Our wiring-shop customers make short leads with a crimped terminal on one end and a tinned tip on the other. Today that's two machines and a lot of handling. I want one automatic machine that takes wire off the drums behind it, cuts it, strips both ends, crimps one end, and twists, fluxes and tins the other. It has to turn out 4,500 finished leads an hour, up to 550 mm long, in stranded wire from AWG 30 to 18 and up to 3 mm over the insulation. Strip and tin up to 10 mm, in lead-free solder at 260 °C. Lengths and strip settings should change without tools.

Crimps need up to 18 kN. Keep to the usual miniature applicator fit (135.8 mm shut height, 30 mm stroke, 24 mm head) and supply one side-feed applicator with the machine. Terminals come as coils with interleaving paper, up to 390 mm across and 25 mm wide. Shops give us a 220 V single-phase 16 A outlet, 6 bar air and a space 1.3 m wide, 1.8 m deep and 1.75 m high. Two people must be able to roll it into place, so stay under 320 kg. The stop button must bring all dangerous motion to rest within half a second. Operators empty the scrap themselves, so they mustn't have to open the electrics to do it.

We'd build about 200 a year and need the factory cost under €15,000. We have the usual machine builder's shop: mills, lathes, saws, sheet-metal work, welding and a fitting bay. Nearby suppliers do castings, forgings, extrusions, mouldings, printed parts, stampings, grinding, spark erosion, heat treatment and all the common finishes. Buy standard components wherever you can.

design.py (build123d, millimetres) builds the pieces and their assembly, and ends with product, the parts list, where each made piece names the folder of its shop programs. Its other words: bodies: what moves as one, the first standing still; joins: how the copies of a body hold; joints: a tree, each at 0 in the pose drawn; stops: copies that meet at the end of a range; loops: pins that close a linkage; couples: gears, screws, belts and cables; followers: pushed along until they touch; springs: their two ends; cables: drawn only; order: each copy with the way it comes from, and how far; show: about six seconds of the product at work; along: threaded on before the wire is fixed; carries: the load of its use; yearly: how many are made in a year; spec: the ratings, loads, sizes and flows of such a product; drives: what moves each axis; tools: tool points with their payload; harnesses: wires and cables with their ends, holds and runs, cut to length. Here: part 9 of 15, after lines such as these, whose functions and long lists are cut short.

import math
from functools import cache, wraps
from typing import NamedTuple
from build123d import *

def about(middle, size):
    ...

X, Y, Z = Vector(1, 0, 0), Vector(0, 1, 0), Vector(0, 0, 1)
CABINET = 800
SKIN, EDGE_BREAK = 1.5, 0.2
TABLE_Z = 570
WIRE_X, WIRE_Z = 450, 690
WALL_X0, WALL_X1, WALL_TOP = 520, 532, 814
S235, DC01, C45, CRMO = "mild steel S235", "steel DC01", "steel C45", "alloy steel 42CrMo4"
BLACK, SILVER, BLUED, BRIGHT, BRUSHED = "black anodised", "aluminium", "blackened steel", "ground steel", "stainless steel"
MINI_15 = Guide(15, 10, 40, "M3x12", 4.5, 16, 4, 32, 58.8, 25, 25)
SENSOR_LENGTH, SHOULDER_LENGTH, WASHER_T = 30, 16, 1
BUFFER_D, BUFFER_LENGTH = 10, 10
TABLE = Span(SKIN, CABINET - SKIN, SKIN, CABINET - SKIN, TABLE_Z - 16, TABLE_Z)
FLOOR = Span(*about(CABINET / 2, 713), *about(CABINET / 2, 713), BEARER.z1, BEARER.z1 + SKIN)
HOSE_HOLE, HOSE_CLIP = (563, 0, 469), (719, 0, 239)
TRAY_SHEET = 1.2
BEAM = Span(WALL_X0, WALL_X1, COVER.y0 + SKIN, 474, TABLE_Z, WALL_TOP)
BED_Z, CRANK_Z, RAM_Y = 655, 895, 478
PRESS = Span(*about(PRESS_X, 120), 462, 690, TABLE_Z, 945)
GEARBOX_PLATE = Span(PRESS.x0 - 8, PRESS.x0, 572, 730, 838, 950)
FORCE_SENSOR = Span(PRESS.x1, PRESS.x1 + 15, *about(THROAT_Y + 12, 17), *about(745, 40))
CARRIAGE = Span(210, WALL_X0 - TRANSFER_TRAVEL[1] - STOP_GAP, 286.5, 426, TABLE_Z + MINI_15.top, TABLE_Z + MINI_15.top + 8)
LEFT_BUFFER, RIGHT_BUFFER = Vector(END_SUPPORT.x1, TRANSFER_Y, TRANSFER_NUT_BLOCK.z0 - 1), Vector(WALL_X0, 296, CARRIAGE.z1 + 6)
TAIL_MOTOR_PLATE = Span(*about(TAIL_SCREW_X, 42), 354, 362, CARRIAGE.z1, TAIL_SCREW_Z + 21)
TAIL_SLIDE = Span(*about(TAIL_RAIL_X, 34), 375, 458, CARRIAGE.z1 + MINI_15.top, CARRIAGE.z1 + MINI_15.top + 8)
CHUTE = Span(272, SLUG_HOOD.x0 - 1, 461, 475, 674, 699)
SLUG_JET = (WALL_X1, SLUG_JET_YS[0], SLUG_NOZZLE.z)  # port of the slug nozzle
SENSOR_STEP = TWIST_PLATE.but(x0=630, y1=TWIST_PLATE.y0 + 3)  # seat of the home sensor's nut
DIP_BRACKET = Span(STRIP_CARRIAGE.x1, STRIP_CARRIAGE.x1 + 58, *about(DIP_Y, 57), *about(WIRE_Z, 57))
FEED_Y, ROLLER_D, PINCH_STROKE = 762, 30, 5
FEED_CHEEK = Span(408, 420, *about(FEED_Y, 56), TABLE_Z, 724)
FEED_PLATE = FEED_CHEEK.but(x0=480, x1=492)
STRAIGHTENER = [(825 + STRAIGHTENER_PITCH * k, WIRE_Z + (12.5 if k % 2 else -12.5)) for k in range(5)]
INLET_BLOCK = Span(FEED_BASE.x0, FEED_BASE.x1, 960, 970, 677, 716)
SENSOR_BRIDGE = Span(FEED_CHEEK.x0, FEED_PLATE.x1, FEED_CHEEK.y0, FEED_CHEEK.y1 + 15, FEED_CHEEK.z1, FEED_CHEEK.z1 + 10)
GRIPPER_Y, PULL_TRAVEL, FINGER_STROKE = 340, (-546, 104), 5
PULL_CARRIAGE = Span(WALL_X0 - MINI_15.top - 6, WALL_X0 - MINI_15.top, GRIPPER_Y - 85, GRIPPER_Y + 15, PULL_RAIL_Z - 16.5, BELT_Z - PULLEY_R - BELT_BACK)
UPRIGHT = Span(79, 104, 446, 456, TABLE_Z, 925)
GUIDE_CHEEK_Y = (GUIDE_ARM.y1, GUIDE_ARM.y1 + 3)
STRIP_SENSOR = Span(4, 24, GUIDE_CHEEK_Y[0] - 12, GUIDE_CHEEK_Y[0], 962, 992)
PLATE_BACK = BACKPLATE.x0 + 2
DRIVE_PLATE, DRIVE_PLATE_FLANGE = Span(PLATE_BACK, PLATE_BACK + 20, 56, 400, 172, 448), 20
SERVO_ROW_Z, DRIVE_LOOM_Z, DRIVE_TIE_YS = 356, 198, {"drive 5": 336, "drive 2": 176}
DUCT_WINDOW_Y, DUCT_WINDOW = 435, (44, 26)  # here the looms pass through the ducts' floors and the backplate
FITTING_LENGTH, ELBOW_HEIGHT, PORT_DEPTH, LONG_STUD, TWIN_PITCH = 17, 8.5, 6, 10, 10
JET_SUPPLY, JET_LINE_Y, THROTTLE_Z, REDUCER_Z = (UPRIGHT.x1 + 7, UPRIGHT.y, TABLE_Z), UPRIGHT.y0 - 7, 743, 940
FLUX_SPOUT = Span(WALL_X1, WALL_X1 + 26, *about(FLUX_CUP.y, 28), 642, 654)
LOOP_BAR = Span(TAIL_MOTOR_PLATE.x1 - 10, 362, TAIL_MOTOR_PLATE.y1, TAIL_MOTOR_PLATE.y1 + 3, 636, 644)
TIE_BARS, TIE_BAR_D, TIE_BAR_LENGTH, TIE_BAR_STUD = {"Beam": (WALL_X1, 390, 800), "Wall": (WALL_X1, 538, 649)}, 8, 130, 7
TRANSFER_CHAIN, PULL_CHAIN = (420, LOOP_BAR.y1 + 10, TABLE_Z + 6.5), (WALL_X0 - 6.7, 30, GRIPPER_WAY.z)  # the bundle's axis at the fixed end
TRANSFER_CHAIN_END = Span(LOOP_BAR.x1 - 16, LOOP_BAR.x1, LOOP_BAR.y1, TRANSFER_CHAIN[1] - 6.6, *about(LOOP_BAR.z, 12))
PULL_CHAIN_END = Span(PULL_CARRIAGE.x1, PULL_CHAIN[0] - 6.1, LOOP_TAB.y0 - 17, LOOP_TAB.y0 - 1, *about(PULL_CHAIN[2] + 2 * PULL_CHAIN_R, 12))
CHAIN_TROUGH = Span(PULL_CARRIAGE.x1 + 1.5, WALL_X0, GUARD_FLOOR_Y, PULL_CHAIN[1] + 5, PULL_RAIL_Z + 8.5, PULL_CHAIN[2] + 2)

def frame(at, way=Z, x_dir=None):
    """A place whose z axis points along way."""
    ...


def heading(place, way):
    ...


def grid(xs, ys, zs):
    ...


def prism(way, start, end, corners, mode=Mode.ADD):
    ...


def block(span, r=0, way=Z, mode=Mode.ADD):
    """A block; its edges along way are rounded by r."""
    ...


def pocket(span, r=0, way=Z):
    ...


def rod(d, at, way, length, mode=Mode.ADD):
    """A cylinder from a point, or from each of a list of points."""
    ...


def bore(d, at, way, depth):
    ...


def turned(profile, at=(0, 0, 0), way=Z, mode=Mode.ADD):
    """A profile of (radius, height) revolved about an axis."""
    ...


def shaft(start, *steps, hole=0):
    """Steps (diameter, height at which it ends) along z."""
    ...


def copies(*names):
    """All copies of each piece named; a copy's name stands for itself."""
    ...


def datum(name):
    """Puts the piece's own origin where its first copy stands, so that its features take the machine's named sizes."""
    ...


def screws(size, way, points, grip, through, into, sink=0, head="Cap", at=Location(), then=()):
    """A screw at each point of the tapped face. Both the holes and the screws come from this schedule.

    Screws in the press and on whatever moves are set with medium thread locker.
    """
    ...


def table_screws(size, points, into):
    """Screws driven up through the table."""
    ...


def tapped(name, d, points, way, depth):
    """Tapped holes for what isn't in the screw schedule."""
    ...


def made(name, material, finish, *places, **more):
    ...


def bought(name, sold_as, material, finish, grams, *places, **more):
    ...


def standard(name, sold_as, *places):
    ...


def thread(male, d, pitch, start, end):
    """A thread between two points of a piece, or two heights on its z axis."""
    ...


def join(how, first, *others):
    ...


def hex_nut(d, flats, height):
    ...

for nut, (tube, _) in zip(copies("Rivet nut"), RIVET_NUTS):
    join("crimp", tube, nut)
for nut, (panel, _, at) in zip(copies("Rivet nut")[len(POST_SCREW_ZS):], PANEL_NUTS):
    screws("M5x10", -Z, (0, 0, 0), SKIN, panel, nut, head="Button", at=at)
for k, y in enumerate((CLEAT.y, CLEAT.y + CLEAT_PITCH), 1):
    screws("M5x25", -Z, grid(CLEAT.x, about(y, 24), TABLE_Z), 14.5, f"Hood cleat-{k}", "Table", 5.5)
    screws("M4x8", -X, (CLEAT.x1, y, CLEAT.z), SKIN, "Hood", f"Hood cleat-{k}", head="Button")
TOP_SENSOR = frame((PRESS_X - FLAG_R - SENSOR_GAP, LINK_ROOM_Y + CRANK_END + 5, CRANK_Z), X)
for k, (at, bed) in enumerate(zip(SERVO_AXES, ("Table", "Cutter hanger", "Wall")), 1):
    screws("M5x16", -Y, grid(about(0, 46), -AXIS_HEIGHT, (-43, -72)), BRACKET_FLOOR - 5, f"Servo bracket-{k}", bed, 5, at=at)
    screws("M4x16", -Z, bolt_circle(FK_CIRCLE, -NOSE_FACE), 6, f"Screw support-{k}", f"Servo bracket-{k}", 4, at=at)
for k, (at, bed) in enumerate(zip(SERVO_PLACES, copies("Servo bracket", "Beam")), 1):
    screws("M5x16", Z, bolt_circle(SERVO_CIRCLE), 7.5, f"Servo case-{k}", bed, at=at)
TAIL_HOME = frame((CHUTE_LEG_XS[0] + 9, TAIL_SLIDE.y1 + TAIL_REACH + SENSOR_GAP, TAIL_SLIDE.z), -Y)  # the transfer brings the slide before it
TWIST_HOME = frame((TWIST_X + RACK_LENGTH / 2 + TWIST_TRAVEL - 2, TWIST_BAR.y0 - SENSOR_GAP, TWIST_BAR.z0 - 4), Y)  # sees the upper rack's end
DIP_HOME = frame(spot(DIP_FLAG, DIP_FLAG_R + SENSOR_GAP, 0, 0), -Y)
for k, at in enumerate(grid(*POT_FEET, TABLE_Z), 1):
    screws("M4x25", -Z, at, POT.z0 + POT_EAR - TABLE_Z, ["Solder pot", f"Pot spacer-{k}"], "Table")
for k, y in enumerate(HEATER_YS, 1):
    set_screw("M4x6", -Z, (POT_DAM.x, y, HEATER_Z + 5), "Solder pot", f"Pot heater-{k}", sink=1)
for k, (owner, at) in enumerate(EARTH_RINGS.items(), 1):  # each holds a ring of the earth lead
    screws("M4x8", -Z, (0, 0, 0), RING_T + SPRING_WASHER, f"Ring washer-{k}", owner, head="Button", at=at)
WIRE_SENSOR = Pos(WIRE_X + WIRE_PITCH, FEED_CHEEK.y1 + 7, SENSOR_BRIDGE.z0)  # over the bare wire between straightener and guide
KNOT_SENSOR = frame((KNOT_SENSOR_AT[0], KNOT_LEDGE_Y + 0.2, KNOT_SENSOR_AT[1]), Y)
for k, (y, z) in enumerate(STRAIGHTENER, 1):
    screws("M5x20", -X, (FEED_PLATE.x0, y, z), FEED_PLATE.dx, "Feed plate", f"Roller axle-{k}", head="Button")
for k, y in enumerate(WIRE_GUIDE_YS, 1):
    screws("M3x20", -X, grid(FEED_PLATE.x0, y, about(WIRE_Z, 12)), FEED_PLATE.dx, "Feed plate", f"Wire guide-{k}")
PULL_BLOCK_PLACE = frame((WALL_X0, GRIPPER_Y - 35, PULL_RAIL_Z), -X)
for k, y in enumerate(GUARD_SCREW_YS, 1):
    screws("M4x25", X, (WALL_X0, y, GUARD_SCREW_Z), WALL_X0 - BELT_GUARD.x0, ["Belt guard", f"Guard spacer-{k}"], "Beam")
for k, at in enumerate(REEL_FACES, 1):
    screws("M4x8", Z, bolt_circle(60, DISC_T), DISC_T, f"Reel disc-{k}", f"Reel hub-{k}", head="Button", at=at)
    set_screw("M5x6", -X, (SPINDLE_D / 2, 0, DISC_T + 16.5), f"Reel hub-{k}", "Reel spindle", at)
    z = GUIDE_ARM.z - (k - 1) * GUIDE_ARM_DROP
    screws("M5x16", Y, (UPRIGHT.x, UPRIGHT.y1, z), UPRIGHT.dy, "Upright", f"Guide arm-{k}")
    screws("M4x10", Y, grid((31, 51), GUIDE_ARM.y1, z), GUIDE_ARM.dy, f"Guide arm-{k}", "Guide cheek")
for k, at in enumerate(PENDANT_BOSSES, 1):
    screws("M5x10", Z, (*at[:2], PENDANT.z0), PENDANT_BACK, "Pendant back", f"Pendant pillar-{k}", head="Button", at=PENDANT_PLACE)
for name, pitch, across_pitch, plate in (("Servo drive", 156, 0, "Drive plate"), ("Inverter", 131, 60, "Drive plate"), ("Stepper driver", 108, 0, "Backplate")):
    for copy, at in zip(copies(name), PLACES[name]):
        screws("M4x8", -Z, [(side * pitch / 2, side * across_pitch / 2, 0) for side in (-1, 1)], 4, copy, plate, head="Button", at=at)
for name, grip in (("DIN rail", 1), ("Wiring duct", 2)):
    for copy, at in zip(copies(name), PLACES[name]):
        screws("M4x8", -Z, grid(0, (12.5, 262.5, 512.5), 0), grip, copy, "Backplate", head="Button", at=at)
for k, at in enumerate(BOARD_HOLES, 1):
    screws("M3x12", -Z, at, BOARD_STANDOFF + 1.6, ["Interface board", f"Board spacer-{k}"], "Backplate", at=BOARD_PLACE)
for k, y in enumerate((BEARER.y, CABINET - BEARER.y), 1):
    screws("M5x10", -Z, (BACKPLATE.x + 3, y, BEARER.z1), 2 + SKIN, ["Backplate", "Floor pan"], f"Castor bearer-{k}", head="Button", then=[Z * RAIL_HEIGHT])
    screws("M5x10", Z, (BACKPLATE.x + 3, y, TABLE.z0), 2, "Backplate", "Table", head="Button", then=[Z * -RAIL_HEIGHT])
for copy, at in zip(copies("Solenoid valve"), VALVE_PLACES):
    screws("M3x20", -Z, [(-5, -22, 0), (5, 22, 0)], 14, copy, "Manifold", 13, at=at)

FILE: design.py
TIES = {  # what each is stuck to, and its place; x lies along the cable
    "dip motor": ("Table", frame((757, 478, TABLE_Z), Z, Vector(-1, -1, 0))), "tail": ("Tail slide", frame((TAIL_SLIDE.x0 + 9, 428, TAIL_SLIDE.z1), Z, Vector(3, -4, 0))),
    "dip home": ("Table", frame((630, 728, TABLE_Z), Z, X)),
    **{name: ("Table", frame((x, y, TABLE.z0), -Z, way)) for name, x, y, way in (
        ("rear sensors", 640, 560, -Y), ("front sensors", 640, 290, -Y), ("sensors", 400, 162, -X), ("valves", 420, 215, -X),
        ("press sensors", 80, 400, -Y), ("board", 80, 230, -Y), ("left door", 60, 590, -Y), ("right door", 600, 80, -X), ("door corner", 330, 80, -X),
        ("tail home", 480, 400, -X), ("twist motor", 560, 625, -X), ("pinch hoses", 595, 450, -Y), ("jet", 96, 330, -Y), ("jet corner", 420, 110, X), ("flux", 680, 310, Y),
        ("lower pad hoses", 560, 440, -Y), ("transfer servo", 730, 200, -Y), ("puller servo", 700, 215, -Y), ("strip servo", 742, 550, -Y), ("bus", 420, 305, X),
        ("feed servo", 712, 570, -Y), ("press motor", 190, 500, Vector(1, -1, 0)), ("chopper hoses", 505, 255, -Y), ("eject jets", 615, 480, -Y), ("dosing valve", 530, 660, -X))},
    "fan lead": ("Front panel", frame((580, SKIN, 300), Y, -Z)), "hood earth": ("Rear panel", frame((540, CABINET - SKIN, 320), -Y, Vector(1, 0, 1))),
    **{name: ("Floor pan", frame((x, y, FLOOR.z1), Z, way)) for name, x, y, way in (("fan", 440, 90, -X), ("fan corner", 130, 220, Y), ("fan end", 130, 500, Y))},
    **{name: ("Beam", frame((BEAM.x1, 230, z), X, -Y)) for name, z in (("pad hoses", 800), ("clamp hoses", 780))},
    **{name: ("Beam", frame((BEAM.x1, y, SLUG_JET[2]), X, -Y)) for name, y in (("slug jet", 400), ("slug jet front", 270))},
    "shuttle hoses": ("Table", frame((780, 420, TABLE_Z), Z, -Y)), "stop loom": ("Backplate", frame((PLATE_BACK, DUCT_WINDOW_Y, 415), X, Z)),
    "knot sensor": ("Feed cheek", frame((FEED_CHEEK.x0, FEED_Y, 640), -X, -Y)), "force sensor": ("Press frame", frame((PRESS.x1, FORCE_SENSOR.y, 665), X, -Z)),
    "encoder": ("Feed plate", frame((FEED_PLATE.x1, STRAIGHTENER[1][0], WIRE_Z - 22), X, -Y)), "strip sensor": ("Guide cheek", frame((STRIP_SENSOR.x - 2, GUIDE_CHEEK_Y[0], 740), -Y, -Z)),
    **{name: ("Drive plate", frame((DRIVE_PLATE.x1, y, DRIVE_LOOM_Z), X, -Y)) for name, y in DRIVE_TIE_YS.items()},
    "flux loop": ("Front panel", frame(HOSE_CLIP, -Y, Vector(-3, 0, -2)))}


@bought("Tie mount", "self-adhesive cable tie mount 12 x 12", "PA6", "black plastic", 0.4, *[at for _, at in TIES.values()])
def make_tie_mount():
    with BuildPart() as mount:
        block((-6, 6, -6, 6, 0, 1), 1)
        block((-5, 5, -2.5, 2.5, 0, 5))
        pocket((-3, 3, -3, 3, 1, 3.5))
    return mount.part


@made("Tie bar", CRMO, BLUED, *[frame(at, X) for at in TIE_BARS.values()], threads=[thread(True, 5, 0.8, -1, -TIE_BAR_STUD)])
def make_tie_bar():
    """Hoses are tied to it, clear of the head strip slide and the flux shuttle."""
    with BuildPart() as bar:
        shaft(-TIE_BAR_STUD, (5, -2), (3.8, 0), (TIE_BAR_D, TIE_BAR_LENGTH))
        bore(3, (-TIE_BAR_D / 2, 0, TIE_BAR_LENGTH - 5), X, TIE_BAR_D)  # it is tightened by a pin through this hole
    return bar.part


@made("Loop bar", S235, BLUED, Pos(LOOP_BAR.x0, LOOP_BAR.y0, CARRIAGE.z1 + 2))
def make_loop_bar():
    b, foot, leg = LOOP_BAR, CARRIAGE.z1 + 2, TAIL_MOTOR_PLATE.x1
    with BuildPart() as bar, datum("Loop bar"):
        prism(Y, b.y0, b.y1, [(b.x0, foot, 2), (leg, foot, 2), (leg, b.z0, 6), (b.x1, b.z0, 2), (b.x1, b.z1, 2), (b.x0, b.z1, 2)])
    return bar.part


@bought("Jet throttle", "in-line throttle valve, angled, push-in 6 and 4 mm tube", "brass and PBT", "light grey plastic", 18, Pos(UPRIGHT.x, JET_LINE_Y, THROTTLE_Z))
def make_jet_throttle():
    with BuildPart() as throttle:
        block((-9, 9, -7, 7, -18, 9), 3, Y)
        rod(11, (0, 0, 0), X, FITTING_LENGTH)
        rod(9, (0, 0, 0), Z, FITTING_LENGTH)
        turned([(0, 0), (3, 0), (3, 11), (6, 11), (6, 16, 1), (0, 16)], way=-Y)  # needle's knob
        bore(3, (-2, 0, 0), X, FITTING_LENGTH + 2)
        bore(2, (0, 0, 0), Z, FITTING_LENGTH)
    return throttle.part


@bought("Jet union", "push-in union with fixing lug, 4 to 6 mm tube", "brass and PBT", "black plastic", 8, Pos(UPRIGHT.x, JET_LINE_Y, REDUCER_Z))
def make_jet_union():
    seat = UPRIGHT.z1 - REDUCER_Z
    with BuildPart() as union:
        shaft(seat, (9, -7), (15, 7), (11, 13))
        block((-4, 4, 0, 17, seat, seat + 3))
        bore(3, (0, 0, seat), Z, 13 - seat)
    return union.part


@made("Flux spout", "acetal (POM)", "white plastic", FLUX_SPOUT.corner)
def make_flux_spout():
    s = FLUX_SPOUT
    with BuildPart() as spout, datum("Flux spout"):
        block(s)
        bore(3, (s.x1, s.y, s.z), -X, s.dx - 8)
        bore(2, (s.x0 + 10, s.y, s.z), -Z, s.dz)
    return spout.part


SENSOR_SEATS = {"Carrier chute": (TAIL_HOME, CHUTE.y1), "Twister plate": (TWIST_HOME, SENSOR_STEP.y1), "Dip motor bracket": (DIP_HOME, DIP_BRACKET.y1),
                "Inlet block": (KNOT_SENSOR, INLET_BLOCK.y0)}  # sensor, y of its nut's seat
PULL_BUFFER_YS = [limit + side * (MINI_15.block_length / 2 + BUFFER_D / 2 + 0.1) for limit, side in zip(PULL_TRAVEL, (-1, 1))]  # beside the rail, where the block's ends meet them
BUFFERS = [("End support", frame(LEFT_BUFFER, X)), *[("Beam", frame(PULL_BLOCK_PLACE.position + (0, y, -14), -X)) for y in PULL_BUFFER_YS], ("Beam", frame(RIGHT_BUFFER, -X))]


@bought("Position sensor", "inductive sensor M8 x 30, flush, 1.5 mm on all metals, PNP 24 V, with lead", "brass", "nickel", 10, *[at for at, _ in SENSOR_SEATS.values()],
        threads=[thread(True, 8, 1, 0, -SENSOR_LENGTH)])
def make_position_sensor():
    with BuildPart() as sensor:
        shaft(-SENSOR_LENGTH, (8, 0))
    return sensor.part


@standard("Sensor nut", "ISO4035 M8x1", *[frame((at.position.X, y, at.position.Z), heading(at, -Z)) for at, y in SENSOR_SEATS.values()],
          frame((GEARBOX_PLATE.x1, TOP_SENSOR.position.Y, CRANK_Z), X), WIRE_SENSOR * Pos(0, 0, SENSOR_BRIDGE.dz))
def make_sensor_nut():
    return hex_nut(8, 13, 4)


@bought("Buffer", "rubber stop buffer 10 x 10, stud M4", "rubber", "black rubber", 2, *[at for _, at in BUFFERS], threads=[thread(True, 4, 0.7, 0, -8)])
def make_buffer():
    with BuildPart() as buffer:
        turned([(0, -8), (2, -8), (2, 0), (BUFFER_D / 2, 0), (BUFFER_D / 2, BUFFER_LENGTH, 1), (0, BUFFER_LENGTH)])
    return buffer.part


for owner, at in TIE_BARS.items():
    tapped(owner, 5, [at], -X, TIE_BAR_STUD + 2.5)
for owner, at in BUFFERS:
    tapped(owner, 4, [at.position], heading(at, -Z), 12)
join("glue", "Front panel", "Drain tap")
for mount, (owner, _) in zip(copies("Tie mount"), TIES.values()):
    join("glue", owner, mount)
table_screws("M3x20", grid(about(TRANSFER_CHAIN[0] + 5, 10), TRANSFER_CHAIN[1] + 11, TABLE_Z), "Transfer chain")
screws("M3x6", Y, grid(about(TRANSFER_CHAIN_END.x, 8), LOOP_BAR.y1, LOOP_BAR.z), LOOP_BAR.dy, "Loop bar", "Chain end-1", head="Button")
screws("M3x16", -X, grid(WALL_X0, about(PULL_CHAIN[1] - 5, 10), PULL_CHAIN[2] + 11), BEAM.dx, "Beam", "Pull chain", head="Button")
screws("M3x6", X, grid(PULL_CARRIAGE.x1, about(PULL_CHAIN_END.y, 8), PULL_CHAIN_END.z), 3, "Pull carriage", "Chain end-2", 3, head="Button")
screws("M3x6", X, grid(WALL_X0, (CHAIN_TROUGH.y0 + 15, CHAIN_TROUGH.y, CHAIN_TROUGH.y1 - 15), CHAIN_TROUGH.z0 + 4.5), TRAY_SHEET, "Chain trough", "Beam", head="Button")
screws("M3x20", Y, (UPRIGHT.x, UPRIGHT.y0, THROTTLE_Z - 13), 14, "Jet throttle", "Upright")
screws("M3x12", -Z, (UPRIGHT.x, UPRIGHT.y, UPRIGHT.z1), 3, "Jet union", "Upright")
screws("M3x20", -X, grid(WALL_X1, about(FLUX_SPOUT.y, 19), FLUX_SPOUT.z), FLUX_SPOUT.dx - 12, "Flux spout", "Wall", 12)
